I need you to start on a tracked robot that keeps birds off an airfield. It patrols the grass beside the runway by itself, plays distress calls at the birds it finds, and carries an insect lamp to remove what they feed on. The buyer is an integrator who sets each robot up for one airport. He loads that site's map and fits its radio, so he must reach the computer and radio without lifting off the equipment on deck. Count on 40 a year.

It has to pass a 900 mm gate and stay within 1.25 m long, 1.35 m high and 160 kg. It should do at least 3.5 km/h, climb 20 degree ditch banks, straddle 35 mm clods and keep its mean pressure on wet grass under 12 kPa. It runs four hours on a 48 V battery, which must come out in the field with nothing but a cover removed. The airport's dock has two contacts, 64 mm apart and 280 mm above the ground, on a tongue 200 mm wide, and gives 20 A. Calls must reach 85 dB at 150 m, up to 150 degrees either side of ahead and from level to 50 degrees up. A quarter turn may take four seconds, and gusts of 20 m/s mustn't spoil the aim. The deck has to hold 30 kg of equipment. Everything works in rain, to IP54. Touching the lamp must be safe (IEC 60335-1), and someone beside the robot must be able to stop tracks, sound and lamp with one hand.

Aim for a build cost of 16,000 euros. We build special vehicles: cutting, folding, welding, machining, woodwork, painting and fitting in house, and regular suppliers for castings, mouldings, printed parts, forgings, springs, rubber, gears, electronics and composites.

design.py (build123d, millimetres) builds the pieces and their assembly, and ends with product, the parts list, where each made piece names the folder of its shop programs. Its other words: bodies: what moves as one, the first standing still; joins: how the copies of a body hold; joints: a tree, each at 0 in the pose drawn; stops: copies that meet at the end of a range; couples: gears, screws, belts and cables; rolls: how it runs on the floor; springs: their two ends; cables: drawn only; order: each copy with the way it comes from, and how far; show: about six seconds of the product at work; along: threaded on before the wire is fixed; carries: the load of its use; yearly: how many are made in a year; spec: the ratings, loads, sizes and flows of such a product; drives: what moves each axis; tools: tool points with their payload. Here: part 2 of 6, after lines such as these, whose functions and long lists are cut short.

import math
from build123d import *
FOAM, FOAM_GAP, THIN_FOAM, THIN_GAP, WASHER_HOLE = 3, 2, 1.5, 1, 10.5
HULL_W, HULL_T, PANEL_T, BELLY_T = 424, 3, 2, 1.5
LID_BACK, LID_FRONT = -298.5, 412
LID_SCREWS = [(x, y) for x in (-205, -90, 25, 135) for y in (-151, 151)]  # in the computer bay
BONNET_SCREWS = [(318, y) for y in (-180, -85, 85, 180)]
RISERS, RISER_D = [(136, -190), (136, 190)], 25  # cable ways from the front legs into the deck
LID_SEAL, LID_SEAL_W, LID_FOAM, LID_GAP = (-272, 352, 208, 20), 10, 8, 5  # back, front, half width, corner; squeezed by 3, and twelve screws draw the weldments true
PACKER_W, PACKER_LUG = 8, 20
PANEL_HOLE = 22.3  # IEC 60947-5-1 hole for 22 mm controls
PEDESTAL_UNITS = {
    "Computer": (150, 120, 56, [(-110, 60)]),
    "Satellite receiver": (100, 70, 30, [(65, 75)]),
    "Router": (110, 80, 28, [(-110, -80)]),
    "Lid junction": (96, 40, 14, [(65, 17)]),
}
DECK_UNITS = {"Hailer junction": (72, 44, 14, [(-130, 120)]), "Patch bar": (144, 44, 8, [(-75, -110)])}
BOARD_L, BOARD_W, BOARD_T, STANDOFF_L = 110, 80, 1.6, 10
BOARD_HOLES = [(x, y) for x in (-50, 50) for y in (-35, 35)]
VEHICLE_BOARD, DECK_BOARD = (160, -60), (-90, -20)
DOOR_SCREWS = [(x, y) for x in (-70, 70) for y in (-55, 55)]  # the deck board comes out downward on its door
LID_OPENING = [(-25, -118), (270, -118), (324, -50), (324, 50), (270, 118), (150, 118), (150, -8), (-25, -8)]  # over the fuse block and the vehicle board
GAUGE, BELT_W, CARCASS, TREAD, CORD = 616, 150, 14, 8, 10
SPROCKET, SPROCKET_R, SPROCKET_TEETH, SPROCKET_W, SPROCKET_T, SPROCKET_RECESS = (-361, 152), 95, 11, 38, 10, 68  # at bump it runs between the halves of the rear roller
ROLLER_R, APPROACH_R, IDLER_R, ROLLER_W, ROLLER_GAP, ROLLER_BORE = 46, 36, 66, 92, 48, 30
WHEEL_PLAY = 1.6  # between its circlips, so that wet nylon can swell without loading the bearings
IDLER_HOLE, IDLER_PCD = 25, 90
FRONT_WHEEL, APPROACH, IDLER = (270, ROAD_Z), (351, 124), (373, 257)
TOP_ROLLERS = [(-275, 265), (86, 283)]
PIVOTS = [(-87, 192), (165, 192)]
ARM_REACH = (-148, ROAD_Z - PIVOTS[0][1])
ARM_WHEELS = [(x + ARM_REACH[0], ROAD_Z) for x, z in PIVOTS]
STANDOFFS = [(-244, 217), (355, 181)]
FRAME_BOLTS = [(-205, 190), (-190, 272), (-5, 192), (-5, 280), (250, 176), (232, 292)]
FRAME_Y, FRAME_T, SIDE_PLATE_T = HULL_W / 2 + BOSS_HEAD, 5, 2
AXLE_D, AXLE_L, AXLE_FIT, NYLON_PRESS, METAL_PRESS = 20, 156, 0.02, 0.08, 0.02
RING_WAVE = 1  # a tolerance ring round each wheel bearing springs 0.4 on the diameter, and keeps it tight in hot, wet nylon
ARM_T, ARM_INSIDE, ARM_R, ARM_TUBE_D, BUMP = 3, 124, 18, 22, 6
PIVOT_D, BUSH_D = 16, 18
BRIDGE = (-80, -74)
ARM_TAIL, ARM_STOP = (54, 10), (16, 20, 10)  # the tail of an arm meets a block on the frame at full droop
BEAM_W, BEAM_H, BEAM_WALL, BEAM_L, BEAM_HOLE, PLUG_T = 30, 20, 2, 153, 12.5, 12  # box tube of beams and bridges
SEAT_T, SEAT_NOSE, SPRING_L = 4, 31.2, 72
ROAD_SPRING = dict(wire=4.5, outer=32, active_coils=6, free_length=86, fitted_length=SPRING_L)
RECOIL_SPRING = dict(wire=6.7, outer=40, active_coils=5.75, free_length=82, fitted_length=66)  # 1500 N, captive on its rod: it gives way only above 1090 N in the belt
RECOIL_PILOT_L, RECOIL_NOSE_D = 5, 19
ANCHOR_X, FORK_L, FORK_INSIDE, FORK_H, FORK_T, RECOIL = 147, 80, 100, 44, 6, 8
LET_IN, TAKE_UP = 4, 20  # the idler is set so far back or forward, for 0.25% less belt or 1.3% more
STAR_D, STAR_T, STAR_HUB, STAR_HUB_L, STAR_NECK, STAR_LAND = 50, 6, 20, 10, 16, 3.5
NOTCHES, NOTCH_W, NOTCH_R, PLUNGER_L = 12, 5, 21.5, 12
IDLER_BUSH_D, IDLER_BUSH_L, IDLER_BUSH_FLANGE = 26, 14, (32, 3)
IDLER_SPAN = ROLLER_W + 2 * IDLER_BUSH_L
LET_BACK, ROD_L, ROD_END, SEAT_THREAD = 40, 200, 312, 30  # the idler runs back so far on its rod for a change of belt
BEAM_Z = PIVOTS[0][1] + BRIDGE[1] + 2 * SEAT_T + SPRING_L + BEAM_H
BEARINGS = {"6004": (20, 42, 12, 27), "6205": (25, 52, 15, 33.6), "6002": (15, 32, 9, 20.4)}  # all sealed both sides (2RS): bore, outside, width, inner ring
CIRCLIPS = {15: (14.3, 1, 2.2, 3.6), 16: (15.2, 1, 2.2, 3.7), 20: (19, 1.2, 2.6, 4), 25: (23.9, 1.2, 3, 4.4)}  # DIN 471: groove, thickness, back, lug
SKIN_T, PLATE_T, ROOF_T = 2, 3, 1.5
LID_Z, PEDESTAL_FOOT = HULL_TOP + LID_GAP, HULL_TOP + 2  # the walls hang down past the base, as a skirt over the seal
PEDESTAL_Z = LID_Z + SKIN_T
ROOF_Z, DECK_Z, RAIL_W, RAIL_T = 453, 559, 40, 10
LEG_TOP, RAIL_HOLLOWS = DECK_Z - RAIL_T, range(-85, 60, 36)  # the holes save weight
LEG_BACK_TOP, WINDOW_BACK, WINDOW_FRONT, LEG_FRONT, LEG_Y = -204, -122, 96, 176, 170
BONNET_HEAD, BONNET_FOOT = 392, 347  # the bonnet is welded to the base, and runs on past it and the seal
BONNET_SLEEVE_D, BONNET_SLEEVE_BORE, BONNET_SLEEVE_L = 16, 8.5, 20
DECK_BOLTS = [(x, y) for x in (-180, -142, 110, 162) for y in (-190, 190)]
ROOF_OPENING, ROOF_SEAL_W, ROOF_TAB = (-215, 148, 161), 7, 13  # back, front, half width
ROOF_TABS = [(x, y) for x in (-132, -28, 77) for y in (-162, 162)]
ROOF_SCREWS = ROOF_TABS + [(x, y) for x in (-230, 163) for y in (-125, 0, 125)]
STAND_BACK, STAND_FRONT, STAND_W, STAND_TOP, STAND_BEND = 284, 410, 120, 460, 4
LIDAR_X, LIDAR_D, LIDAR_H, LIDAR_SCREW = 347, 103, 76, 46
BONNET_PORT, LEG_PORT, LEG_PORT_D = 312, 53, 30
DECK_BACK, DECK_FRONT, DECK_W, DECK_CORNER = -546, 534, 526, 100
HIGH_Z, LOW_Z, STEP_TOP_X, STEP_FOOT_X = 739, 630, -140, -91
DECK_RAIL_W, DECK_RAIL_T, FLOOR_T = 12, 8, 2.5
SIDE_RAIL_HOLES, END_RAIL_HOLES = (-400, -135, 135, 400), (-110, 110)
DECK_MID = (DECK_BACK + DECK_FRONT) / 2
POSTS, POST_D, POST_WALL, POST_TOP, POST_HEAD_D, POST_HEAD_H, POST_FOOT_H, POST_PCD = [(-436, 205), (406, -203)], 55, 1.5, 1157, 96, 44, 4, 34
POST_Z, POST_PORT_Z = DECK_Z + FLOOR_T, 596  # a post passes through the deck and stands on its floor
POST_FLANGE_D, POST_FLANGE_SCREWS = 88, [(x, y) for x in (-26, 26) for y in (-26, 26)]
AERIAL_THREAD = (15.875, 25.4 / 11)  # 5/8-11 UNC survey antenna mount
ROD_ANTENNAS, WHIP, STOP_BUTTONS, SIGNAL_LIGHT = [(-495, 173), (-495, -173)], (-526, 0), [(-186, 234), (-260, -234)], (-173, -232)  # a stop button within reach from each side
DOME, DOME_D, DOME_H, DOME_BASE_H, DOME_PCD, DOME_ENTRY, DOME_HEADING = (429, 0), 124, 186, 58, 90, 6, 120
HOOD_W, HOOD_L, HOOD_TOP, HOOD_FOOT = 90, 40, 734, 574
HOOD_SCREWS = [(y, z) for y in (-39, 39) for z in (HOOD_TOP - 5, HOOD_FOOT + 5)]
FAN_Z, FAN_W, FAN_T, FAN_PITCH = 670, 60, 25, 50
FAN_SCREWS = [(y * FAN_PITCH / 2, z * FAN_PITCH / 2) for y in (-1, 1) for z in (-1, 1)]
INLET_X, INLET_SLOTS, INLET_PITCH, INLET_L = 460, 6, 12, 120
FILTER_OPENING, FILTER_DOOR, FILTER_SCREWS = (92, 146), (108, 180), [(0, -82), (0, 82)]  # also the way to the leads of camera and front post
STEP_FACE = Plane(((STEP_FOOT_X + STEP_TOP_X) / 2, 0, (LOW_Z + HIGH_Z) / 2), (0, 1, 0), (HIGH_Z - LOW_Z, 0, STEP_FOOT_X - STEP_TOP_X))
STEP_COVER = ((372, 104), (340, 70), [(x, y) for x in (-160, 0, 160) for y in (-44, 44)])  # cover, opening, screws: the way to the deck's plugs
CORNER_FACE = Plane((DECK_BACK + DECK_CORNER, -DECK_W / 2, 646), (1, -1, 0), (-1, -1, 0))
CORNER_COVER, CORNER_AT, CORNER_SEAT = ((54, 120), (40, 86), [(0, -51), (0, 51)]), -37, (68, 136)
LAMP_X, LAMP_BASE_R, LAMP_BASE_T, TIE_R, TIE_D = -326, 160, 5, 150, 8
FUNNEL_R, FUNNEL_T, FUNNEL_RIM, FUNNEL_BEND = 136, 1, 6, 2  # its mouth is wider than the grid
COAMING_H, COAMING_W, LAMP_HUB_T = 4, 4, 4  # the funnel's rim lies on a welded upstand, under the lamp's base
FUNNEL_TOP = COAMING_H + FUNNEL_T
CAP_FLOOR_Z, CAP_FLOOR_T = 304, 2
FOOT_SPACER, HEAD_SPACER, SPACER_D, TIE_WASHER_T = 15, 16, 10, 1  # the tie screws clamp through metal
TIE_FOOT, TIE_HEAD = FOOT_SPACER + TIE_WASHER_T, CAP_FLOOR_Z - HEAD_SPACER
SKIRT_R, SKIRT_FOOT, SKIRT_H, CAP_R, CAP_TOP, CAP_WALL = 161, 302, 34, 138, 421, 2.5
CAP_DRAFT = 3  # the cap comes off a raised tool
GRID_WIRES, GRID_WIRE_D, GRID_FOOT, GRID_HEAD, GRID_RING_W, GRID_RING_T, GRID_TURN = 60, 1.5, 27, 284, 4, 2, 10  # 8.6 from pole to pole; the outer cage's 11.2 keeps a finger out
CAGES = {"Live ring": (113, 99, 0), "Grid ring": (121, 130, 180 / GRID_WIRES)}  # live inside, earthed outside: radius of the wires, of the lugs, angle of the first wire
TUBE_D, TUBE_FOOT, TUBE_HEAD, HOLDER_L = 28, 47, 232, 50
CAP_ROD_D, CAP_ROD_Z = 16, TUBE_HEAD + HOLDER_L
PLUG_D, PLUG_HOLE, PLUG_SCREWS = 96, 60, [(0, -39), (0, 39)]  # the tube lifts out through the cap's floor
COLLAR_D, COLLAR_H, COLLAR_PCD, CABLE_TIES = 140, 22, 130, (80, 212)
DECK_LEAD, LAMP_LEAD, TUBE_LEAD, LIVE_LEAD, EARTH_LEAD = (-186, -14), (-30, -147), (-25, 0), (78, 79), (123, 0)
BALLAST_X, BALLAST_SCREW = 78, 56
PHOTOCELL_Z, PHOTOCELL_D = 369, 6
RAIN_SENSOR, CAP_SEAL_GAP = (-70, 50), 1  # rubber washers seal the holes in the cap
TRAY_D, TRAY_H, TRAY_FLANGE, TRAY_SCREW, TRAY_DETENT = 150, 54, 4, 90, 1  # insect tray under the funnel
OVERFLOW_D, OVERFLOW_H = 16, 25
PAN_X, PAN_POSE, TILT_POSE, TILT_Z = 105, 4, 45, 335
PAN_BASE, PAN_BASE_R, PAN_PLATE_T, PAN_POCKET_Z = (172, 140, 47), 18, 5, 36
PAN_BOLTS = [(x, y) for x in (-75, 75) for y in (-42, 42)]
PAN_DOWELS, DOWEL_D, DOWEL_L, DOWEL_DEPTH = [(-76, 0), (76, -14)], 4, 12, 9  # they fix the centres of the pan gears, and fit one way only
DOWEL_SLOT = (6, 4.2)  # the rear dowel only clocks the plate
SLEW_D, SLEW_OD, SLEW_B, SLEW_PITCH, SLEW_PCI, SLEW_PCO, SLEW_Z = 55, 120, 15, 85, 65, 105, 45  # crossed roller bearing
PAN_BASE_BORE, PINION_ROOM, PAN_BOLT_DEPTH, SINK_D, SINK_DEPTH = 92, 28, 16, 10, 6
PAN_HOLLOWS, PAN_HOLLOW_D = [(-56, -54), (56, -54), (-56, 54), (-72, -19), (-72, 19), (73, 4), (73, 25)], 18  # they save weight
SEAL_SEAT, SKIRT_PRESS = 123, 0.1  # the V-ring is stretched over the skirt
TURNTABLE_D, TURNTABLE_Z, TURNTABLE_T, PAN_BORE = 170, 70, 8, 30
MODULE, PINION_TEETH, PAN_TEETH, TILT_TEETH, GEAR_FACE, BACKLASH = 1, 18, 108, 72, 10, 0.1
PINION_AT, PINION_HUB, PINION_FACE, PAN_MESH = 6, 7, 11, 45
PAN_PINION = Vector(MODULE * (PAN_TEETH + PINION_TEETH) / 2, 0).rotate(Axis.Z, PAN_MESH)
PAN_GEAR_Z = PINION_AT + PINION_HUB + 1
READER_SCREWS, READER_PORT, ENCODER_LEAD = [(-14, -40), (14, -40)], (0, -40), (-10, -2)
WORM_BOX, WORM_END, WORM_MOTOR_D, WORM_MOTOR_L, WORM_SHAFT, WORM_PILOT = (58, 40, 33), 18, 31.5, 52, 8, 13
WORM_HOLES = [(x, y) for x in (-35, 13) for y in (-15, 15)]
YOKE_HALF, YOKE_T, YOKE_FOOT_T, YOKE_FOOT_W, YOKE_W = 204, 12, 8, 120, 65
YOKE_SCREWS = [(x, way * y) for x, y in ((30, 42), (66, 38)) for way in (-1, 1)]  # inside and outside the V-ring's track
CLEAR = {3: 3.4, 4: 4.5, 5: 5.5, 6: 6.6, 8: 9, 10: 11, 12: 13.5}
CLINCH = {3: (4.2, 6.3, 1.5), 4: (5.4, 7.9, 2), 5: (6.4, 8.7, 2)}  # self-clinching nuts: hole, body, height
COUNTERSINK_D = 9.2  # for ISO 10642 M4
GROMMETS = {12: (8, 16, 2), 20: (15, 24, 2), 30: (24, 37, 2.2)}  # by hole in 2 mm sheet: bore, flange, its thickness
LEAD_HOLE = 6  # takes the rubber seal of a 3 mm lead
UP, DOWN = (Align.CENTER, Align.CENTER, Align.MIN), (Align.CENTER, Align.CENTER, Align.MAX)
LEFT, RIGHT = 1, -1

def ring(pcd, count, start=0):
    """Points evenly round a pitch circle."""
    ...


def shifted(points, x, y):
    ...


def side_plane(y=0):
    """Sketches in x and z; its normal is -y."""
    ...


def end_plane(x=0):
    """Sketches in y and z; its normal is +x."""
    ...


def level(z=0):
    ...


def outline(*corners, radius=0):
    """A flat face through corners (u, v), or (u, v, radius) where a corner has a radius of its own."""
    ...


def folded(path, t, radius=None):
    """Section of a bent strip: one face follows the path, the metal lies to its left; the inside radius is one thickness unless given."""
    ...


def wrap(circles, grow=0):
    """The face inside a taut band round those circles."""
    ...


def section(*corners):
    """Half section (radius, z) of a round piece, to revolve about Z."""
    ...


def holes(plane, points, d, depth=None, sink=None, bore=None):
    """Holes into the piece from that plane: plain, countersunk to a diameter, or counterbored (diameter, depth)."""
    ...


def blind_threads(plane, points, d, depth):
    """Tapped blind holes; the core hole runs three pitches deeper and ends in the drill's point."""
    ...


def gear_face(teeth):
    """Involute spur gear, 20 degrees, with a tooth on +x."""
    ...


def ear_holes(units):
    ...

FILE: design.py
def make_end_washer():
    with BuildPart() as washer:
        Cylinder(17, ARM_T, align=UP)
        holes(level(), [(0, 0)], CLEAR[8])
    return washer.part


# ---------------------------------------------------------------- running gear


def beam_places():
    return [(x + BRIDGE[0], BEAM_Z) for x, z in PIVOTS]


def make_track_frame():
    """A truss that stands off the hull on its bosses and carries every axle."""
    with BuildPart() as frame:
        with BuildSketch(side_plane()):
            add(outline((-308, 280, 16), (-250, 172, 20), (165, 174, 30), (264, 34, 18), (368, 112, 16), (378, 210, 20), (406, 228, 8), (406, 286, 8), (232, 310, 30), (-190, 292, 30)))
            for window in (
                [(-258, 250), (-234, 236), (-214, 212), (-192, 212), (-192, 252)],
                [(-144, 204), (-112, 204), (-92, 220), (-24, 220), (-24, 276), (-168, 270), (-168, 238), (-144, 238)],
                [(14, 206), (62, 204), (62, 238), (108, 238), (108, 204), (140, 206), (140, 230), (126, 230), (126, 272), (110, 272), (86, 258), (62, 272), (14, 268)],
                [(168, 222), (230, 222), (250, 200), (330, 196), (342, 212), (342, 232), (305, 232), (305, 278), (262, 278), (232, 268), (196, 274), (168, 274)],
                [(212, 162), (268, 92), (290, 88), (328, 122), (334, 164), (270, 166), (250, 152)],
            ):
                add(outline(*window, radius=4), mode=Mode.SUBTRACT)
            with Locations((IDLER[0] - LET_BACK - AXLE_D / 2 - 1, IDLER[1])):
                SlotOverall(120, AXLE_D + 0.3, align=(Align.MIN, Align.CENTER), mode=Mode.SUBTRACT)  # the idler slides in from the front
        extrude(amount=FRAME_T / 2, both=True)
        holes(side_plane(), FRAME_BOLTS, CLEAR[10])
        holes(side_plane(), [FRONT_WHEEL, APPROACH, *TOP_ROLLERS, *PIVOTS, *STANDOFFS], 8.5)
    return frame.part


def make_side_plate():
    bumped = Vector(*ARM_REACH).rotate(Axis.Z, -BUMP) - Vector(*ARM_REACH)
    with BuildPart() as plate:
        with BuildSketch(side_plane()):
            add(wrap([(*SPROCKET, 81), (*ARM_WHEELS[0], 34), (*FRONT_WHEEL, 34), (*APPROACH, 26), (IDLER[0], IDLER[1] - 6, 48), (*TOP_ROLLERS[1], 26), (*TOP_ROLLERS[0], 30)]))
            for x, z in ARM_WHEELS:
                SlotCenterPoint((x + bumped.X / 2, z + bumped.Y / 2), (x, z), 20, mode=Mode.SUBTRACT)
            with Locations((IDLER[0] + (TAKE_UP - LET_IN - RECOIL) / 2, IDLER[1])):
                SlotCenterToCenter(RECOIL + LET_IN + TAKE_UP, AXLE_D + 0.6, mode=Mode.SUBTRACT)
        extrude(amount=SIDE_PLATE_T / 2, both=True)
        holes(side_plane(), [FRONT_WHEEL, APPROACH, *TOP_ROLLERS, *PIVOTS, *STANDOFFS], CLEAR[8])
    return plate.part


def twin_wheel(radius, waist):
    """Two treads with a gap for the belt's lugs, and a 6004 seat in each face."""
    seat, width, end, gap = (BEARINGS["6004"][1] - NYLON_PRESS) / 2 + RING_WAVE, BEARINGS["6004"][2], ROLLER_W / 2, ROLLER_GAP / 2
    half = [(waist, gap), (radius, gap), (radius, end - 2), (radius - 2, end), (seat + 0.5, end), (seat, end - 0.5), (seat, end - width), (seat - 4, end - width), (seat - 4, end - width - 2), (ROLLER_BORE / 2, end - width - 2)]
    with BuildPart() as wheel:
        revolve(section(*half, *[(r, -z) for r, z in half[::-1]]), Axis.Z)
    return wheel.part


def make_roller():
    return twin_wheel(ROLLER_R, 19)


def make_approach_roller():
    return twin_wheel(APPROACH_R, 19)


def make_idler():
    with BuildPart() as idler:
        add(twin_wheel(IDLER_R, 19))
        holes(level(), ring(IDLER_PCD, 8), IDLER_HOLE)  # sheds mud
    return idler.part


def wheel_axle(length, span=ROLLER_W):
    """Two circlip grooves hold the wheel; each end takes an M8 screw."""
    r, groove, end, clip = (AXLE_D - AXLE_FIT) / 2, CIRCLIPS[AXLE_D][0] / 2, length / 2, (span + WHEEL_PLAY) / 2
    half = [(r, clip), (groove, clip), (groove, clip + 1.3), (r, clip + 1.3), (r, end - 0.5), (r - 0.5, end), (0, end)]
    with BuildPart() as axle:
        revolve(section(*half, *[(u, -z) for u, z in half[::-1]]), Axis.Z)
        for face in (level(end), -level(-end)):
            blind_threads(face, [(0, 0)], 8, 17)
    return axle.part


def make_fixed_axle():
    return wheel_axle(AXLE_L)


def make_arm_axle():
    return wheel_axle(ARM_INSIDE)


def make_idler_axle():
    return wheel_axle(AXLE_L + 2 * FRAME_T + 1, IDLER_SPAN)


def make_idler_bush():
    """Reaches through a leg of the fork to the bearing's inner ring, so that the circlip lies outside."""
    bore, r, flange, neck = AXLE_D / 2 + 0.02, IDLER_BUSH_D / 2, IDLER_BUSH_FLANGE[0] / 2, IDLER_BUSH_L - IDLER_BUSH_FLANGE[1]
    return turned_part((bore + 0.5, 0), (r - 0.5, 0), (r, 0.5), (r, neck), (flange, neck), (flange, IDLER_BUSH_L), (bore + 0.3, IDLER_BUSH_L), (bore, IDLER_BUSH_L - 0.3), (bore, 0.5))


def make_pivot():
    """The trailing arm swings on it, between a shoulder and a circlip."""
    r, groove, end, arm = PIVOT_D / 2 - 0.025, CIRCLIPS[PIVOT_D][0] / 2, AXLE_L / 2, ARM_INSIDE / 2 + ARM_T + 1.2
    with BuildPart() as pivot:
        revolve(section(
            (0, -end), (11.5, -end), (12, 0.5 - end), (12, -arm), (r, -arm), (r, arm), (groove, arm), (groove, arm + 1.1), (r, arm + 1.1), (r, end - 0.5), (r - 0.5, end), (0, end)), Axis.Z)
        for face in (level(end), -level(-end)):
            blind_threads(face, [(0, 0)], 8, 17)
    return pivot.part


def make_standoff():
    end = AXLE_L / 2
    with BuildPart() as standoff:
        Cylinder(7, 2 * end)
        for face in (level(end), -level(-end)):
            blind_threads(face, [(0, 0)], 8, 17)
    return standoff.part


def make_arm_plate():
    knee, wheel = Vector(BRIDGE), Vector(ARM_REACH)
    with BuildPart() as plate:
        with BuildSketch(side_plane()):
            add(wrap([(0, 0, ARM_R + 2), (*ARM_REACH, ARM_R - 2), (*BRIDGE, ARM_R + 2)]))
            add(outline((0, ARM_TAIL[1]), (0, -ARM_R), (ARM_TAIL[0], 0, 4), ARM_TAIL))
            SlotCenterPoint(knee * 0.45, knee * 0.3, 14, mode=Mode.SUBTRACT)
            SlotCenterPoint(knee + (wheel - knee) * 0.55, knee + (wheel - knee) * 0.45, 10, mode=Mode.SUBTRACT)
        extrude(amount=ARM_T / 2, both=True)
        holes(side_plane(), [(0, 0)], ARM_TUBE_D + 0.2)
        holes(side_plane(), [ARM_REACH], 8.5)
    return plate.part


def make_arm_stop():
    """Holds a trailing arm against its spring when the wheel hangs free."""
    with BuildPart() as stop:
        Box(*ARM_STOP, align=(Align.MAX, Align.CENTER, Align.MIN))
    return stop.part


def make_arm_tube():
    end, bore = ARM_INSIDE / 2 + ARM_T, BUSH_D / 2
    half = [(ARM_TUBE_D / 2, end), (bore + 0.5, end), (bore, end - 0.5)]
    with BuildPart() as tube:
        revolve(section(*half, *[(r, -z) for r, z in half[::-1]]), Axis.Z)
    return tube.part


def box_tube(length, hole_at):
    with BuildPart() as tube:
        with BuildSketch(side_plane()):
            RectangleRounded(BEAM_W, BEAM_H, BEAM_WALL + 1)
            RectangleRounded(BEAM_W - 2 * BEAM_WALL, BEAM_H - 2 * BEAM_WALL, 1, mode=Mode.SUBTRACT)
        extrude(amount=-length)
        holes(level(), [(0, hole_at)], BEAM_HOLE)
    return tube.part


def make_arm_bridge():
    """Joins the plates of an arm, and carries its spring."""
    return box_tube(ARM_INSIDE, ARM_INSIDE / 2)


def make_spring_beam():
    """Takes the thrust of a spring, from the track frame across to the side plate."""
    return box_tube(BEAM_L, GAUGE / 2 - FRAME_Y - FRAME_T)


def make_beam_plug():
    """Stands inside the side plate, and props the free end of a spring beam."""
    with BuildPart() as plug:
        with BuildSketch(side_plane()):
            RectangleRounded(BEAM_W - 2 * BEAM_WALL - 0.6, BEAM_H - 2 * BEAM_WALL - 0.6, 3)
        extrude(amount=PLUG_T)
    return plug.part


def make_spring_seat():
    """Centres a road spring; two noses meet at full bump."""
    peg = BEAM_HOLE / 2 - 0.1
    with BuildPart() as seat:
        revolve(section((0, -6), (peg - 0.5, -6), (peg, -5.5), (peg, 0), (16, 0), (16, SEAT_T), (11, SEAT_T), (11, SEAT_T + 5), (8, SEAT_T + SEAT_NOSE), (0, SEAT_T + SEAT_NOSE)), Axis.Z)
    return seat.part


def make_recoil_seat():
    """Screwed on the rod and locked by a nut; it centres the recoil spring, and its nose ends the recoil."""
    flange, pilot, nose = RECOIL_SPRING["outer"] / 2, RECOIL_SPRING["outer"] / 2 - RECOIL_SPRING["wire"] - 0.5, RECOIL_NOSE_D / 2
    length, thread, bore, thread_end = RECOIL_SPRING["fitted_length"] - RECOIL, 6, 7, SEAT_THREAD - SEAT_T
    with BuildPart() as seat:
        revolve(section(
            (thread, -SEAT_T), (flange - 0.5, -SEAT_T), (flange, 0.5 - SEAT_T), (flange, 0), (pilot, 0), (pilot, RECOIL_PILOT_L), (nose, RECOIL_PILOT_L + pilot - nose),
            (nose, length - 0.5), (nose - 0.5, length), (bore, length), (bore, thread_end), (thread, thread_end)), Axis.Z)
    return seat.part


def coil(wire, outer, fitted_length, **_):
    with BuildPart() as spring:
        Cylinder(outer / 2, fitted_length, align=UP)
        Cylinder(outer / 2 - wire, fitted_length, align=UP, mode=Mode.SUBTRACT)
    return spring.part


def make_road_spring():
    return coil(**ROAD_SPRING)


def make_recoil_spring():
    return coil(**RECOIL_SPRING)


def make_idler_fork():
    half = FORK_INSIDE / 2 + FORK_T
    with BuildPart() as fork:
        with BuildSketch():
            add(folded([(FORK_H / 2, half), (-FORK_L, half), (-FORK_L, -half), (FORK_H / 2, -half)], FORK_T, 1.5 * FORK_T))
        extrude(amount=FORK_H / 2, both=True)
        fillet(fork.edges().filter_by(Axis.Y).group_by(Axis.X)[-1], 12)
        holes(side_plane(), [(0, 0)], IDLER_BUSH_D + 0.3)
        holes(side_plane(), [(-FORK_L / 2 + 4, 0)], FORK_H / 2 + 2)
        holes(end_plane(FORK_T - FORK_L), [(0, 0)], STAR_NECK + 0.3, FORK_T)
        holes(end_plane(FORK_T - FORK_L), [(NOTCH_R, 0)], 5, FORK_T)
    return fork.part


def make_star_wheel():
    """The tensioning nut, captive in the fork. A screwdriver through the slit above the side plate pushes it round, notch by notch."""
    r, hub, neck, groove, thread = STAR_D / 2, STAR_HUB / 2, STAR_NECK / 2, CIRCLIPS[STAR_NECK][0] / 2, 6
    clip, end, top = -FORK_T - 0.3, -FORK_T - STAR_LAND, STAR_T + STAR_HUB_L
    with BuildPart() as wheel:
        revolve(section(
            (thread, end), (neck - 0.5, end), (neck, end + 0.5), (neck, clip - 1.1), (groove, clip - 1.1), (groove, clip), (neck, clip), (neck, 0), (r - 0.5, 0), (r, 0.5),
            (r, STAR_T), (hub, STAR_T), (hub, top - 0.5), (hub - 0.5, top), (thread, top)), Axis.Z)
        with BuildSketch():
            with PolarLocations(r, NOTCHES):
                SlotCenterToCenter(2 * (r - NOTCH_R), NOTCH_W)
        extrude(amount=STAR_T, mode=Mode.SUBTRACT)
    return wheel.part


# ---------------------------------------------------------------- pedestal

BACK_LEAN = (LEG_BACK_TOP - LID_BACK) / (LEG_TOP - PEDESTAL_FOOT)
BONNET_FALL = (BONNET_HEAD - BONNET_FOOT) / (LID_FRONT - LEG_FRONT - SKIN_T)
PEDESTAL_IN = HULL_W / 2 - SKIN_T


def back_x(z, depth=0):
    """The pedestal's leaning back at a height, or a depth behind its face."""
    return LID_BACK + (z - PEDESTAL_FOOT) * BACK_LEAN + depth * math.hypot(1, BACK_LEAN)


def bonnet_z(x):
    return BONNET_FOOT + (LID_FRONT - x) * BONNET_FALL


def on_bonnet(x, y):
    return Plane((x, y, bonnet_z(x)), (0, 1, 0), (BONNET_FALL, 0, 1))


def lid_seal(inset=0):
    back, front, half, corner = LID_SEAL
    return outline((back + inset, inset - half), (front - inset, inset - half), (front - inset, half - inset), (back + inset, half - inset), radius=corner - inset)


def make_hull_gasket():
    """Drawn free, in the middle of its gap."""
    with BuildPart() as gasket:
        extrude(lid_seal() - lid_seal(LID_SEAL_W), amount=LID_FOAM)
    return gasket.part


def make_lid_packer():
    """A closed upstand inside the gasket; the screws draw the pedestal down onto it, which sets the squeeze all round."""
    outer, inner = LID_SEAL_W + 1, LID_SEAL_W + 1 + PACKER_W
    side, front = LID_SEAL[2] - inner, LID_SEAL[1] - inner
    with BuildPart() as packer:
        with BuildSketch():
            add(lid_seal(inner))
            for (x, y), root in [(p, (p[0], math.copysign(side, p[1]))) for p in LID_SCREWS] + [(p, (front, p[1])) for p in BONNET_SCREWS]:
                SlotCenterPoint(root, (x, y), PACKER_LUG, mode=Mode.SUBTRACT)
        room = extrude(amount=LID_GAP, mode=Mode.PRIVATE)
        extrude(lid_seal(outer), amount=LID_GAP)
        add(room, mode=Mode.SUBTRACT)
        holes(level(), LID_SCREWS + BONNET_SCREWS, CLEAR[8])
    return packer.part


def make_pedestal_base():
    """The hull's lid, and the floor of the computer bay; it lies inside the walls, and ends under the bonnet."""
    back, front = back_x(PEDESTAL_Z, SKIN_T), LID_FRONT - (PEDESTAL_Z + SKIN_T * math.hypot(1, BONNET_FALL) - BONNET_FOOT) / BONNET_FALL
    with BuildPart() as base:
        extrude(outline((back, -PEDESTAL_IN), (front, -PEDESTAL_IN), (front, PEDESTAL_IN), (back, PEDESTAL_IN)), amount=SKIN_T)
        extrude(outline(*LID_OPENING, radius=10), amount=SKIN_T, mode=Mode.SUBTRACT)
        holes(level(), LID_SCREWS + BONNET_SCREWS, CLEAR[8])
        holes(level(), ear_holes(PEDESTAL_UNITS), CLINCH[4][0])
    return base.part


def make_bonnet_sleeve():
    """Welded through the bonnet onto the base, for a screw at the front of the lid."""
    r, bore = BONNET_SLEEVE_D / 2, BONNET_SLEEVE_BORE / 2
    return turned_part((bore, 0), (r - 0.5, 0), (r, 0.5), (r, BONNET_SLEEVE_L - 0.5), (r - 0.5, BONNET_SLEEVE_L), (bore, BONNET_SLEEVE_L))


def make_pedestal_side():
    sill, front = ROOF_Z - SKIN_T, LEG_FRONT + SKIN_T
    with BuildPart() as side:
        with BuildSketch(side_plane()):
            add(outline(
                (LID_BACK, PEDESTAL_FOOT), (LID_FRONT, PEDESTAL_FOOT), (LID_FRONT, BONNET_FOOT), (front, BONNET_HEAD, SKIN_T), (front, LEG_TOP), (WINDOW_FRONT, LEG_TOP),
                (WINDOW_FRONT, sill, 1), (WINDOW_BACK, sill, 1), (WINDOW_BACK, LEG_TOP), (LEG_BACK_TOP, LEG_TOP)))
        extrude(amount=SKIN_T / 2, both=True)
    return side.part


def make_pedestal_back():
    lean = math.hypot(1, BACK_LEAN)
    foot, sill, top = SKIN_T * BACK_LEAN, (ROOF_Z - PEDESTAL_FOOT) * lean, (LEG_TOP - PEDESTAL_FOOT) * lean
    with BuildPart() as back:
        with BuildSketch():
            add(outline((-PEDESTAL_IN, foot), (PEDESTAL_IN, foot), (PEDESTAL_IN, top), (LEG_Y, top), (LEG_Y, sill, 1), (-LEG_Y, sill, 1), (-LEG_Y, top), (-PEDESTAL_IN, top)))
        extrude(amount=SKIN_T)
    return back.part


def make_pedestal_front():
    front = LEG_FRONT + SKIN_T
    with BuildPart() as bonnet:
        with BuildSketch(side_plane()):
            add(folded([(LID_FRONT, BONNET_FOOT), (front, BONNET_HEAD), (front, LEG_TOP)], SKIN_T))
        extrude(amount=PEDESTAL_IN, both=True)
        with BuildSketch(end_plane(LEG_FRONT)):
            add(outline((-LEG_Y, ROOF_Z, 1), (LEG_Y, ROOF_Z, 1), (LEG_Y, DECK_Z), (-LEG_Y, DECK_Z)))
        extrude(amount=SKIN_T, mode=Mode.SUBTRACT)
        holes(on_bonnet(BONNET_PORT, 0), [(0, 0)], 20, SKIN_T + 1)  # lidar lead
        for x, y in BONNET_SCREWS:
            holes(on_bonnet(x + SKIN_T / 2 * BONNET_FALL, y), [(0, 0)], BONNET_SLEEVE_D + 0.8, SKIN_T + 1)
    return bonnet.part


def rear_leg(side):
    """Closes the back leg of the pedestal on that side."""
    path = [(LID_BACK, side * LEG_Y), (WINDOW_BACK, side * LEG_Y), (WINDOW_BACK, side * PEDESTAL_IN)]
    with BuildPart() as leg:
        with BuildSketch(level(PEDESTAL_Z)):
            add(folded(path[::side], SKIN_T))
        extrude(amount=LEG_TOP - PEDESTAL_Z)
        with BuildSketch(side_plane()):
            add(outline((back_x(PEDESTAL_Z, SKIN_T), PEDESTAL_Z), (0, PEDESTAL_Z), (0, LEG_TOP), (back_x(LEG_TOP, SKIN_T), LEG_TOP)))
        extrude(amount=HULL_W, both=True, mode=Mode.INTERSECT)
    return leg.part


def make_left_rear_leg():
    return rear_leg(LEFT)


def make_right_rear_leg():
    return rear_leg(RIGHT)


def make_front_leg():
    size = (LEG_FRONT - WINDOW_FRONT, PEDESTAL_IN - LEG_Y)
    with BuildPart() as leg:
        with BuildSketch():
            Rectangle(*size)
            Rectangle(size[0] - 2 * SKIN_T, size[1] - 2 * SKIN_T, mode=Mode.SUBTRACT)
        extrude(amount=LEG_TOP - PEDESTAL_Z)
        holes(side_plane(-size[1] / 2), [(0, LEG_PORT)], LEG_PORT_D, SKIN_T)  # leads from the computer bay
    return leg.part


def make_pedestal_rail():
    with BuildPart() as rail:
        with Locations((LEG_BACK_TOP, 0)):
            Box(LEG_FRONT + SKIN_T - LEG_BACK_TOP, RAIL_W, RAIL_T, align=(Align.MIN, Align.CENTER, Align.MIN))
        holes(level(), [(x, 0) for x, y in DECK_BOLTS if y > 0], 8)
        holes(level(), [(x, 0) for x in (*RAIL_HOLLOWS, RISERS[0][0])], RISER_D + 1)
    return rail.part


def roof_opening(grow=0):
    """The way into the computer bay; tabs stand into it round the side screws."""
    back, front, half = ROOF_OPENING
    with BuildSketch() as opening:
        with Locations(((back + front) / 2, 0)):
            RectangleRounded(front - back + 2 * grow, 2 * (half + grow), 6 + grow)
        with Locations(*ROOF_TABS):
            Circle(ROOF_TAB - grow, mode=Mode.SUBTRACT)
        with Locations(*[(x, y + math.copysign(ROOF_TAB / 2, y)) for x, y in ROOF_TABS]):
            Rectangle(2 * (ROOF_TAB - grow), ROOF_TAB, mode=Mode.SUBTRACT)
    return opening.sketch


def make_roof_gasket():
    with BuildPart() as gasket:
        extrude(roof_opening(ROOF_SEAL_W) - roof_opening(), amount=THIN_FOAM)
    return gasket.part


def make_roof_frame():
    half = [(back_x(ROOF_Z - SKIN_T, SKIN_T), LEG_Y), (WINDOW_BACK, LEG_Y), (WINDOW_BACK, PEDESTAL_IN), (WINDOW_FRONT, PEDESTAL_IN), (WINDOW_FRONT, LEG_Y), (LEG_FRONT, LEG_Y)]
    with BuildPart() as frame:
        with BuildSketch():
            add(outline(*half, *[(x, -y) for x, y in half[::-1]]))
            add(roof_opening(), mode=Mode.SUBTRACT)
        extrude(amount=-PLATE_T)
        holes(level(), ROOF_SCREWS, CLINCH[5][0])
    return frame.part


def make_roof():
    back, front, half = back_x(ROOF_Z, SKIN_T) + 1, LEG_FRONT - 1, LEG_Y - 1
    with BuildPart() as roof:
        extrude(outline((back, -half), (front, -half), (front, half), (back, half), radius=3), amount=ROOF_T)
        holes(level(), ROOF_SCREWS, CLEAR[5])
    return roof.part


def make_lidar_stand():
    with BuildPart() as stand:
        with BuildSketch(side_plane()):
            add(folded([(STAND_FRONT, bonnet_z(STAND_FRONT - PLATE_T)), (STAND_FRONT, STAND_TOP), (STAND_BACK, STAND_TOP), (STAND_BACK, bonnet_z(STAND_BACK))], PLATE_T, STAND_BEND))
        extrude(amount=STAND_W / 2 - SKIN_T, both=True)
        holes(level(STAND_TOP), shifted(ring(2 * LIDAR_SCREW * math.sqrt(2), 4, 45), LIDAR_X, 0), CLINCH[4][0], PLATE_T)
        holes(level(STAND_TOP), [(LIDAR_X, 0)], 40, PLATE_T)
    return stand.part


def make_stand_side():
    with BuildPart() as side:
        with BuildSketch(side_plane()):
            add(outline((STAND_BACK, bonnet_z(STAND_BACK)), (STAND_FRONT, bonnet_z(STAND_FRONT)), (STAND_FRONT, STAND_TOP, STAND_BEND + PLATE_T), (STAND_BACK, STAND_TOP, STAND_BEND + PLATE_T)))
        extrude(amount=SKIN_T / 2, both=True)
    return side.part


# ---------------------------------------------------------------- deck

DECK_IN = DECK_W / 2 - SKIN_T
SIDE_RAIL_Y = DECK_IN - DECK_RAIL_W / 2
END_RAILS_X = (DECK_BACK + SKIN_T + DECK_RAIL_W / 2, DECK_FRONT - SKIN_T - DECK_RAIL_W / 2)
FLOOR_SCREWS = [(DECK_MID + x, way * SIDE_RAIL_Y) for way in (-1, 1) for x in SIDE_RAIL_HOLES] + [(x, y) for x in END_RAILS_X for y in END_RAIL_HOLES]
STEP = [(DECK_FRONT, LOW_Z), (STEP_FOOT_X, LOW_Z), (STEP_TOP_X, HIGH_Z), (DECK_BACK, HIGH_Z)]


def deck_half(inset=0):
    """The left half of the deck's plan, from the front to the back."""
    front, back, y, corner = DECK_FRONT - inset, DECK_BACK + inset, DECK_W / 2 - inset, DECK_CORNER - inset * (2 - math.sqrt(2))
    return [(front, y - corner), (front - corner, y), (back + corner, y), (back, y - corner)]


def deck_plan(inset):
    return outline(*deck_half(inset), *[(x, -y) for x, y in deck_half(inset)[::-1]], radius=SKIN_T)

def deck_wall(side):
    path = [(x, side * y) for x, y in [(DECK_FRONT, 0), *deck_half(), (DECK_BACK, 0)]]
    with BuildPart() as wall:
        with BuildSketch(level(DECK_Z)):
            add(folded(path[::side], SKIN_T))
        extrude(amount=HIGH_Z - DECK_Z)
        with BuildSketch(side_plane()):
            add(outline((DECK_BACK, DECK_Z), (DECK_FRONT, DECK_Z), STEP[0], (*STEP[1], SKIN_T), (*STEP[2], 2 * SKIN_T), STEP[3]))
        extrude(amount=DECK_W, both=True, mode=Mode.INTERSECT)
        inside = end_plane(DECK_BACK + SKIN_T)
        with BuildSketch(inside):
            for y, length in ((4.5, 54), (12.5, 48), (20.5, 34)):
                with Locations((side * y, FAN_Z)):
                    SlotOverall(length, 5, rotation=90)  # the fan's grille
        extrude(amount=-SKIN_T, mode=Mode.SUBTRACT)
        holes(inside, [(y, FAN_Z + z) for y, z in FAN_SCREWS if y * side > 0], CLEAR[4], SKIN_T)
        holes(inside, [(y, z) for y, z in HOOD_SCREWS if y * side > 0], CLINCH[3][0], SKIN_T)
        if side == RIGHT:
            with BuildSketch(CORNER_FACE), Locations((CORNER_AT, 0)):
                RectangleRounded(CORNER_COVER[0][0] + 1, CORNER_COVER[0][1] + 1, 4.5)
            extrude(amount=-SKIN_T, mode=Mode.SUBTRACT)
    return wall.part


def make_left_deck_wall():
    return deck_wall(LEFT)


def make_right_deck_wall():
    return deck_wall(RIGHT)


def make_deck_top():
    with BuildPart() as top:
        with BuildSketch(side_plane()):
            add(folded(STEP, SKIN_T))
        extrude(amount=DECK_IN, both=True)
        extrude(level(DECK_Z) * deck_plan(SKIN_T), amount=HIGH_Z - DECK_Z, mode=Mode.INTERSECT)
        holes(level(), [(LAMP_X, 0)], 2 * FUNNEL_R + 4)
        holes(level(), shifted(ring(2 * TIE_R, 4), LAMP_X, 0), CLEAR[5])
        holes(level(), shifted([DECK_LEAD], LAMP_X, 0), LEAD_HOLE)
        holes(level(), POSTS, POST_D + 0.3)
        holes(level(), [p for x, y in POSTS for p in shifted(POST_FLANGE_SCREWS, x, y)], CLINCH[5][0])
        holes(level(), ROD_ANTENNAS, 16.3)
        holes(level(), [WHIP], 8.3)
        holes(level(), [*STOP_BUTTONS, SIGNAL_LIGHT], PANEL_HOLE)
        holes(level(), shifted(ring(DOME_PCD, 3), *DOME), CLEAR[4])
        holes(level(), [DOME], 20)
        holes(level(), shifted(PAN_BOLTS, PAN_X, 0), CLEAR[8])
        holes(level(), [(PAN_X, 0)], PAN_BORE)
        holes(level(), shifted([READER_PORT], PAN_X, 0), LEAD_HOLE)
        with BuildSketch(level(LOW_Z)):
            with Locations((PAN_X + PAN_PINION.X - 41, PAN_PINION.Y)):
                RectangleRounded(122, WORM_BOX[1] + 3, 3)  # the pan motor hangs through
        extrude(amount=-SKIN_T, mode=Mode.SUBTRACT)
        with BuildSketch(STEP_FACE):
            RectangleRounded(*STEP_COVER[1], 6)
        extrude(amount=-SKIN_T, mode=Mode.SUBTRACT)
        holes(STEP_FACE, STEP_COVER[2], CLINCH[5][0], SKIN_T)
    return top.part


def cover_plate(size, opening, screws, t, hole):
    """A cover, or with an opening its gasket or seat."""
    with BuildPart() as plate:
        with BuildSketch():
            RectangleRounded(*size, 4)
            if opening:
                RectangleRounded(*opening, 6, mode=Mode.SUBTRACT)
        extrude(amount=t)
        holes(level(), screws, hole)
    return plate.part


def make_step_cover():
    return cover_plate(STEP_COVER[0], None, STEP_COVER[2], SKIN_T, CLEAR[5])


def make_step_gasket():
    return cover_plate(*STEP_COVER, THIN_FOAM, WASHER_HOLE)


def make_corner_cover():
    return cover_plate(CORNER_COVER[0], None, CORNER_COVER[2], SKIN_T, CLEAR[5])


def make_corner_gasket():
    return cover_plate(*CORNER_COVER, THIN_FOAM, WASHER_HOLE)


def make_corner_seat():
    return cover_plate(CORNER_SEAT, *CORNER_COVER[1:], -SKIN_T, CLINCH[5][0])


def post_screws():
    return [p for x, y in POSTS for p in shifted(ring(POST_PCD, 3), x, y)]


def floor_nuts():
    """Where the insect tray and the doors of board and filter are screwed on from below."""
    return [(LAMP_X, -TRAY_SCREW), (LAMP_X, TRAY_SCREW), *shifted(DOOR_SCREWS, *DECK_BOARD), *shifted(FILTER_SCREWS, INLET_X, 0)]


def make_deck_floor():
    with BuildPart() as floor:
        with BuildSketch():
            add(deck_plan(SKIN_T + 0.6))
            with Locations((INLET_X, 0)):
                RectangleRounded(*FILTER_OPENING, 4, mode=Mode.SUBTRACT)
            with Locations(DECK_BOARD):
                RectangleRounded(BOARD_L + 12, BOARD_W + 12, 6, mode=Mode.SUBTRACT)
        extrude(amount=FLOOR_T)
        holes(level(), DECK_BOLTS, CLEAR[8])
        holes(level(), RISERS, RISER_D)
        holes(level(), FLOOR_SCREWS, CLEAR[5])
        holes(level(), [(LAMP_X, 0)], TRAY_D + 2)
        holes(level(), post_screws(), CLEAR[6])
        holes(level(), ear_holes(DECK_UNITS) + floor_nuts(), CLINCH[4][0])
    return floor.part


def make_board_door():
    """Carries the deck board, and closes the floor under it."""
    with BuildPart() as door:
        with BuildSketch():
            RectangleRounded(2 * DOOR_SCREWS[-1][0] + 14, 2 * DOOR_SCREWS[-1][1] + 14, 7)
        extrude(amount=PLATE_T)
        holes(level(), DOOR_SCREWS, CLEAR[4])
        holes(level(), BOARD_HOLES, 4.2)
    return door.part


def make_filter_door():
    """The air inlet; it comes down with its filter mat."""
    with BuildPart() as door:
        with BuildSketch():
            RectangleRounded(*FILTER_DOOR, 7)
            with GridLocations(INLET_PITCH, 0, INLET_SLOTS, 1):
                SlotOverall(INLET_L, 5, rotation=90, mode=Mode.SUBTRACT)
        extrude(amount=-SKIN_T)
        holes(level(), FILTER_SCREWS, CLEAR[4])
    return door.part


def make_antenna_doubler():
    """Stiffens the deck's top under a rod antenna."""
    with BuildPart() as doubler:
        Cylinder(25, PLATE_T, align=DOWN)
        holes(level(), [(0, 0)], 17)
    return doubler.part


def deck_rail(spots):
    """Bar inside the deck's wall that the floor is screwed to."""
    with BuildPart() as rail:
        Box(2 * max(spots) + 40, DECK_RAIL_W, DECK_RAIL_T, align=UP)
        holes(level(), [(x, 0) for x in spots], 5)
    return rail.part


def make_deck_side_rail():
    return deck_rail(SIDE_RAIL_HOLES)


def make_deck_end_rail():
    return deck_rail(END_RAIL_HOLES)


def make_cross_tube():
    """Stiffens the deck's top."""
    with BuildPart() as tube:
        with BuildSketch(side_plane()):
            Rectangle(20, 25)
            Rectangle(16, 21, mode=Mode.SUBTRACT)
        extrude(amount=DECK_IN, both=True)
    return tube.part


def make_vent_hood():
    top, foot, knee = HOOD_TOP - 10, HOOD_FOOT + 10, HOOD_FOOT + 52
    with BuildPart() as hood:
        with BuildSketch(side_plane()):
            add(outline((0, HOOD_FOOT), (0, HOOD_TOP), (-2, HOOD_TOP), (-2, top), (-HOOD_L, top, 2), (-HOOD_L, knee), (14 - HOOD_L, foot), (-2, foot), (-2, HOOD_FOOT)))
        extrude(amount=HOOD_W / 2, both=True)
        with BuildSketch(side_plane()):
            add(outline((0, foot + 12), (0, top - 2), (2 - HOOD_L, top - 2), (2 - HOOD_L, knee), (16 - HOOD_L, foot), (-2, foot), (-2, foot + 12)))
        extrude(amount=HOOD_W / 2 - 2, both=True, mode=Mode.SUBTRACT)  # open below
        holes(end_plane(), HOOD_SCREWS, CLEAR[3])
    return hood.part


def make_post():
    with BuildPart() as tube:
        with BuildSketch():
            Circle(POST_D / 2)
            Circle(POST_D / 2 - POST_WALL, mode=Mode.SUBTRACT)
        extrude(amount=POST_TOP - POST_HEAD_H - POST_Z - POST_FOOT_H)
        holes(end_plane(POST_D / 2), [(0, POST_PORT_Z - POST_Z - POST_FOOT_H)], 12, 2 * POST_WALL)  # the antenna's lead
    return tube.part


def make_post_flange():
    with BuildPart() as flange:
        Cylinder(POST_FLANGE_D / 2, SKIN_T, align=UP)
        holes(level(), [(0, 0)], POST_D + 0.3)
        holes(level(), POST_FLANGE_SCREWS, CLEAR[5])
    return flange.part


def make_post_foot():
    r, plug = POST_D / 2, POST_D / 2 - POST_WALL - 0.15
    with BuildPart() as foot:
        revolve(section((9.5, 0), (r, 0), (r, POST_FOOT_H), (plug, POST_FOOT_H), (plug, 13), (plug - 1, 14), (9.5, 14)), Axis.Z)
        holes(level(), ring(POST_PCD, 3), 6)
    return foot.part


def make_post_head():
    r, head, plug, thread, hollow = POST_D / 2, POST_HEAD_D / 2, POST_D / 2 - POST_WALL - 0.15, AERIAL_THREAD[0] / 2, POST_D / 2 - POST_WALL - 3
    with BuildPart() as cap:
        revolve(section(
            (hollow, -8), (plug - 1, -8), (plug, -7), (plug, 0), (r, 0), (r, 4), (head, 24), (head, POST_HEAD_H - 1), (head - 1, POST_HEAD_H),
            (thread, POST_HEAD_H), (thread, POST_HEAD_H - 14), (hollow, POST_HEAD_H - 14)), Axis.Z)
    return cap.part


# ---------------------------------------------------------------- insect lamp

GRID_POSTS = [p for _, lugs, _ in CAGES.values() for p in ring(2 * lugs, 3, GRID_TURN)]
GRID_SCREWS = [p for _, lugs, _ in CAGES.values() for p in ring(2 * lugs, 3, GRID_TURN + 60)]
BALLAST_SCREWS = [(BALLAST_X, -BALLAST_SCREW), (BALLAST_X, BALLAST_SCREW)]


def make_lamp_coaming():
    """Welded all round on the deck's top; water that stands there can't run in."""
    outside = 2 * (FUNNEL_R + FUNNEL_RIM)
    return sleeve(outside - 2 * COAMING_W, outside, 0, COAMING_H)


def make_lamp_base():
    """Open under the grid; its rim covers the coaming, ridged spokes shed insects, and pegs on their posts steady both cages."""
    seat, inner, rim, hub = FUNNEL_TOP, FUNNEL_R - 1, FUNNEL_R + FUNNEL_RIM + 0.6, FUNNEL_TOP + LAMP_HUB_T
    spoke = Solid.extrude(end_plane() * outline((-5.5, seat), (5.5, seat), (5.5, seat + 1), (0, seat + 8), (-5.5, seat + 1)), (inner + 3, 0, 0))
    post = turned_part((0, seat), (5, seat), (4.5, GRID_FOOT), (2, GRID_FOOT), (2, GRID_FOOT + 4), (1, GRID_FOOT + 6), (0, GRID_FOOT + 6))
    with BuildPart() as base:
        revolve(section((LAMP_BASE_R, 0), (LAMP_BASE_R, LAMP_BASE_T, 2), (rim + 2, seat + 3), (inner + 3, seat + 3), (inner, seat + 1), (inner, seat), (rim, seat), (rim, 0)), Axis.Z)
        with PolarLocations(0, 3, GRID_TURN):
            add(spoke)
        with Locations(*GRID_POSTS):
            add(post)
        with Locations(level(seat)):
            Cylinder(14, LAMP_HUB_T, align=UP)
            with Locations(*ring(2 * TIE_R, 4)):
                Cone(7.8, 7.5, FOOT_SPACER - THIN_GAP - seat, align=UP)  # short of its spacer, so that a rubber washer presses it
        holes(level(hub + 5), [(0, 0)], 27, 5)
        holes(level(), [(0, 0)], 4)
        holes(level(), ring(2 * TIE_R, 4), SPACER_D + 0.6)
    return base.part


def make_tube_steady():
    """Three prongs guide the foot of the hanging tube."""
    r, bore, foot, floor, top = TUBE_D / 2 - 1, TUBE_D / 2 + 0.4, FUNNEL_TOP + LAMP_HUB_T, TUBE_FOOT - 2, TUBE_FOOT + 11
    with BuildPart() as steady:
        revolve(section((0, foot), (r, foot), (r, floor - 10), (bore + 3, floor - 4), (bore + 3, top), (bore + 1.5, top), (bore, top - 3), (bore, floor), (0, floor)), Axis.Z)
        with Locations(level(floor)), PolarLocations(bore, 3):
            Box(16, 14, top, align=UP, mode=Mode.SUBTRACT)
        holes(-level(foot), [(0, 0)], 2.8, 11)
    return steady.part


def funnel_path():
    """The funnel's inside, from its mouth over the insect tray up to its rim."""
    foot = DECK_Z + TRAY_H + FOAM_GAP + FUNNEL_T - HIGH_Z
    return [(TRAY_D / 2 - 9, foot), (TRAY_D / 2 + 2, foot), (FUNNEL_R, FUNNEL_TOP), (FUNNEL_R + FUNNEL_RIM, FUNNEL_TOP)]


def make_funnel():
    with BuildPart() as funnel:
        revolve(Plane.XZ * folded(funnel_path()[::-1], FUNNEL_T, FUNNEL_BEND), Axis.Z)
    return funnel.part


def make_tray_gasket():
    """Seals the tray's rim to the funnel."""
    return sleeve(TRAY_D - 20, TRAY_D - 6, -FOAM, 0)


def make_cap_floor():
    """Hangs tube and grid, and carries the ballast inside the cap; z = 0 is its underside."""
    with BuildPart() as floor:
        Cylinder(SKIRT_R - CAP_WALL - 1, CAP_FLOOR_T, align=UP)
        holes(level(), [(0, 0)], PLUG_HOLE)
        holes(level(), ring(2 * TIE_R, 4), CLEAR[5])
        holes(level(), GRID_SCREWS, CLEAR[4])
        holes(level(), ring(COLLAR_PCD, 3, 60), 4)
        holes(level(), [LAMP_LEAD, LIVE_LEAD, EARTH_LEAD], LEAD_HOLE)
        holes(level(), PLUG_SCREWS + BALLAST_SCREWS, CLINCH[4][0])
    return floor.part


def make_cap_collar():
    """Hangs under the cap's floor round the rod, just above the tube's holder."""
    with BuildPart() as collar:
        add(sleeve(COLLAR_D - 2 * CAP_WALL, COLLAR_D, -COLLAR_H, 0))
        with Locations(*ring(COLLAR_PCD, 3, 60)):
            Cylinder(4.5, 15, align=DOWN)
        holes(level(), ring(COLLAR_PCD, 3, 60), 2.8, 13)
    return collar.part


def make_lamp_plug():
    """Closes the cap's floor, and lifts out with rod, holder and tube."""
    with BuildPart() as plug:
        Cylinder(PLUG_D / 2, CAP_FLOOR_T, align=UP)
        holes(level(), [(0, 0)], CAP_ROD_D + 0.2)
        holes(level(), PLUG_SCREWS, CLEAR[4])
        holes(level(), [TUBE_LEAD], LEAD_HOLE)
    return plug.part


def make_head_spacer():
    return turned_part((CLEAR[5] / 2, 0), (6.5, 0), (7.5, 1), (7.5, HEAD_SPACER), (CLEAR[5] / 2, HEAD_SPACER))


def make_cap_rod():
    """The eye bolt draws the cap down on it, and the lamp holder screws into it."""
    length = CAP_TOP - CAP_WALL - CAP_ROD_Z
    with BuildPart() as rod:
        Cylinder(CAP_ROD_D / 2, length, align=UP)
        blind_threads(level(length), [(0, 0)], 6, 14)
        blind_threads(-level(), [(0, 0)], 5, 10)
    return rod.part


def cap_body(wall=0, foot=0):
    """The cap as a solid, from the foot of its skirt, less a wall of that thickness."""
    top, step, skirt = CAP_TOP - SKIRT_FOOT - wall, SKIRT_H - wall, SKIRT_R - wall
    slope = math.tan(math.radians(CAP_DRAFT))
    lean = slope * (top - step) / 2
    return turned_part((0, top), (CAP_R - wall - lean, top, 6 - wall), (CAP_R - wall + lean, step, 3 + wall), (skirt - slope * step, step, 6 - wall), (skirt - slope * foot, foot), (0, foot))


def make_lamp_cap():
    outside, inside = cap_body(), cap_body(CAP_WALL)
    with BuildPart() as cap:
        add(outside)
        add(inside, mode=Mode.SUBTRACT)
        holes(level(), [(0, 0)], CLEAR[6])
        holes(level(), [RAIN_SENSOR], 12.5)
        holes(end_plane(10 - CAP_R), [(0, PHOTOCELL_Z - SKIRT_FOOT)], PHOTOCELL_D, 20)
    return cap.part


def make_tie_rod():
    length = TIE_HEAD - TIE_FOOT
    with BuildPart() as rod:
        Cylinder(TIE_D / 2, length, align=UP)
        for face in (level(length), -level()):
            blind_threads(face, [(0, 0)], 5, 14)
    return rod.part


def cage_ring(wires, lugs, first):
    """An end of a cage, with a notch for each wire and three lugs; narrow, so that little lies on it."""
    middle = wires + math.copysign(GRID_RING_W / 2, lugs - wires)  # each ring lies away from the other cage
    with BuildPart() as hoop:
        with BuildSketch():
            Circle(middle + GRID_RING_W / 2)
            Circle(middle - GRID_RING_W / 2, mode=Mode.SUBTRACT)
            with PolarLocations((middle + lugs) / 2, 3):
                Rectangle(abs(lugs - middle), 9)
            with PolarLocations(lugs, 3):
                Circle(4.5)
        extrude(amount=GRID_RING_T)
        holes(level(), ring(2 * wires, GRID_WIRES, first), GRID_WIRE_D + 0.2)
        holes(level(), ring(2 * lugs, 3), CLEAR[4])
    return hoop.part


def make_grid_ring():
    return cage_ring(*CAGES["Grid ring"])


def make_live_ring():
    return cage_ring(*CAGES["Live ring"])


def make_grid_wire():
    with BuildPart() as wire:
        Cylinder(GRID_WIRE_D / 2, GRID_HEAD - GRID_FOOT, align=UP)
    return wire.part


def make_insect_tray():
    """Its cone finds the hole under the deck; it twists onto two thumb screws that stay in, and hangs in their recesses."""
    r, cone = TRAY_D / 2, TRAY_H - 12
    with BuildPart() as tray:
        with BuildSketch():
            Circle(r + 5)
            RectangleRounded(22, 2 * TRAY_SCREW + 22, 3)
            with PolarLocations(0, 2, 90):
                SlotArc(Edge.make_circle(TRAY_SCREW, start_angle=0, end_angle=10), CLEAR[4], mode=Mode.SUBTRACT)
        extrude(amount=-TRAY_FLANGE)
        revolve(section((r - 2, 0), (r, 0), (r, cone), (r - 6, TRAY_H), (r - 8, TRAY_H), (r - 2, cone)), Axis.Z)
        holes(-level(-TRAY_FLANGE), [(0, -TRAY_SCREW), (0, TRAY_SCREW)], 9, TRAY_DETENT)
        holes(level(), ring(100, 6), 2.5)  # rain drains
        Cylinder(OVERFLOW_D / 2 + 2, OVERFLOW_H, align=UP)  # if they clog, the rain leaves by this pipe, far below the rim
        holes(level(), [(0, 0)], OVERFLOW_D)
    return tray.part


# ---------------------------------------------------------------- pan unit


def pan_base_face():
    with BuildSketch() as face:
        RectangleRounded(*PAN_BASE[:2], PAN_BASE_R)
    return face.sketch


def make_pan_plate():
    """Closes the pan base from below and carries its motor and encoder."""
    rear, front = PAN_DOWELS
    with BuildPart() as plate:
        extrude(pan_base_face(), amount=PAN_PLATE_T)
        holes(level(), PAN_BOLTS, CLEAR[8])
        holes(level(), [(0, 0)], GROMMETS[PAN_BORE][1] + 7)
        holes(level(), [PAN_PINION], WORM_PILOT)
        holes(level(), [front], DOWEL_D)
        with BuildSketch(), Locations(rear):
            SlotOverall(*DOWEL_SLOT, rotation=math.degrees(math.atan2(front[1] - rear[1], front[0] - rear[0])))
        extrude(amount=PAN_PLATE_T, mode=Mode.SUBTRACT)
        holes(level(PAN_PLATE_T), shifted(WORM_HOLES, PAN_PINION.X, PAN_PINION.Y), CLEAR[4], sink=COUNTERSINK_D)
        holes(level(), READER_SCREWS, 3)
        holes(level(), [READER_PORT], 15)  # room for the reader's plug
    return plate.part


def make_pan_base():
    top, r, core = PAN_BASE[2], DOWEL_D / 2, DOWEL_D / 2 - 0.1
    reamed = turned_part((0, 0), (r, 0), (r, -DOWEL_DEPTH), (core, -DOWEL_DEPTH), (core, -DOWEL_DEPTH - 1), (0, -DOWEL_DEPTH - 1 - 0.6 * core))
    with BuildPart() as base:
        extrude(level(PAN_PLATE_T) * pan_base_face(), amount=top - PAN_PLATE_T)
        chamfer(base.faces().sort_by(Axis.Z)[-1].edges(), 1)
        holes(level(PAN_POCKET_Z), [(0, 0)], SLEW_OD, PAN_POCKET_Z)  # room for the gear
        holes(level(PAN_POCKET_Z), [PAN_PINION], PINION_ROOM, PAN_POCKET_Z)
        holes(level(PAN_POCKET_Z), PAN_HOLLOWS, PAN_HOLLOW_D, PAN_POCKET_Z)
        holes(level(), [(0, 0)], PAN_BASE_BORE)
        holes(level(top), [(0, 0)], SLEW_OD + 2 * AXLE_FIT, top - SLEW_Z)  # H7 seat of the bearing
        holes(level(top), ring(SLEW_PCO, 8, 22.5), 5, top - PAN_POCKET_Z)
        blind_threads(-level(PAN_PLATE_T), [(x, -y) for x, y in PAN_BOLTS], 8, PAN_BOLT_DEPTH)
        with Locations(-level(PAN_PLATE_T)), Locations(*[(x, -y) for x, y in PAN_DOWELS]):
            add(reamed, mode=Mode.SUBTRACT)
    return base.part


def make_pan_skirt():
    r, top = (SLEW_OD - SKIRT_PRESS) / 2, TURNTABLE_Z - 2 - PAN_BASE[2]
    with BuildPart() as skirt:
        revolve(section((r + 0.5, 0), (r + 5, 0), (r + 5, top - 6), (SEAL_SEAT / 2, top - 6), (SEAL_SEAT / 2, top), (r, top), (r, 0.5)), Axis.Z)
    return skirt.part


def make_turntable():
    r, boss, pilot, bore, seat, top = TURNTABLE_D / 2, SLEW_PITCH / 2 - 3.5, SLEW_D / 2 - 0.02, PAN_BORE / 2, SLEW_Z + SLEW_B, TURNTABLE_Z + TURNTABLE_T
    with BuildPart() as table:
        revolve(section(
            (bore + 1, seat - 5), (pilot - 0.5, seat - 5), (pilot, seat - 4.5), (pilot, seat), (boss, seat), (boss, TURNTABLE_Z), (r - 0.5, TURNTABLE_Z), (r, TURNTABLE_Z + 0.5),
            (r, top - 0.5), (r - 0.5, top), (bore + 1, top), (bore, top - 1), (bore, seat - 4)), Axis.Z)
        holes(level(top), ring(SLEW_PCI, 4), CLEAR[5], bore=(SINK_D, SINK_DEPTH))
        holes(level(), [(way * x, y) for way in (-1, 1) for x, y in YOKE_SCREWS], 6)
    return table.part


def make_pan_gear():
    """Screwed under the bearing's inner ring; its hub carries the encoder ring."""
    boss, pilot, hub, bore, foot = SLEW_PITCH / 2 - 3.5, SLEW_D / 2 - 0.02, 20 - 0.025, PAN_BORE / 2, PAN_GEAR_Z - 7
    with BuildPart() as gear:
        extrude(level(PAN_GEAR_Z) * gear_face(PAN_TEETH), amount=GEAR_FACE, dir=(0, 0, 1))
        revolve(section(
            (0, foot), (hub - 0.5, foot), (hub, foot + 0.5), (hub, PAN_GEAR_Z), (boss, PAN_GEAR_Z), (boss, SLEW_Z), (pilot, SLEW_Z), (pilot, SLEW_Z + 4.5), (pilot - 0.5, SLEW_Z + 5), (0, SLEW_Z + 5)), Axis.Z)
        holes(level(), [(0, 0)], 2 * bore)
        holes(-level(PAN_GEAR_Z), ring(SLEW_PCI, 4, 45), CLEAR[5], bore=(SINK_D, SINK_DEPTH))
    return gear.part


def make_pinion():
    """Pinned to the shaft of a worm gearmotor."""
    with BuildPart() as pinion:
        Cylinder(7.5, PINION_HUB, align=UP)
        extrude(level(PINION_HUB) * gear_face(PINION_TEETH), amount=PINION_FACE, dir=(0, 0, 1))
        holes(level(), [(0, 0)], WORM_SHAFT)
        holes(end_plane(), [(0, PINION_HUB / 2)], 3)
    return pinion.part


# ---------------------------------------------------------------- yoke and hailer

YOKE_Z = TURNTABLE_Z + TURNTABLE_T


def make_yoke_foot():
    half = YOKE_FOOT_W / 2
    with BuildPart() as foot:
        extrude(outline((20, -half, 6), (YOKE_HALF, -half), (YOKE_HALF, half), (20, half, 6)), amount=YOKE_FOOT_T)
        holes(level(), YOKE_SCREWS, CLEAR[6])
    return foot.part
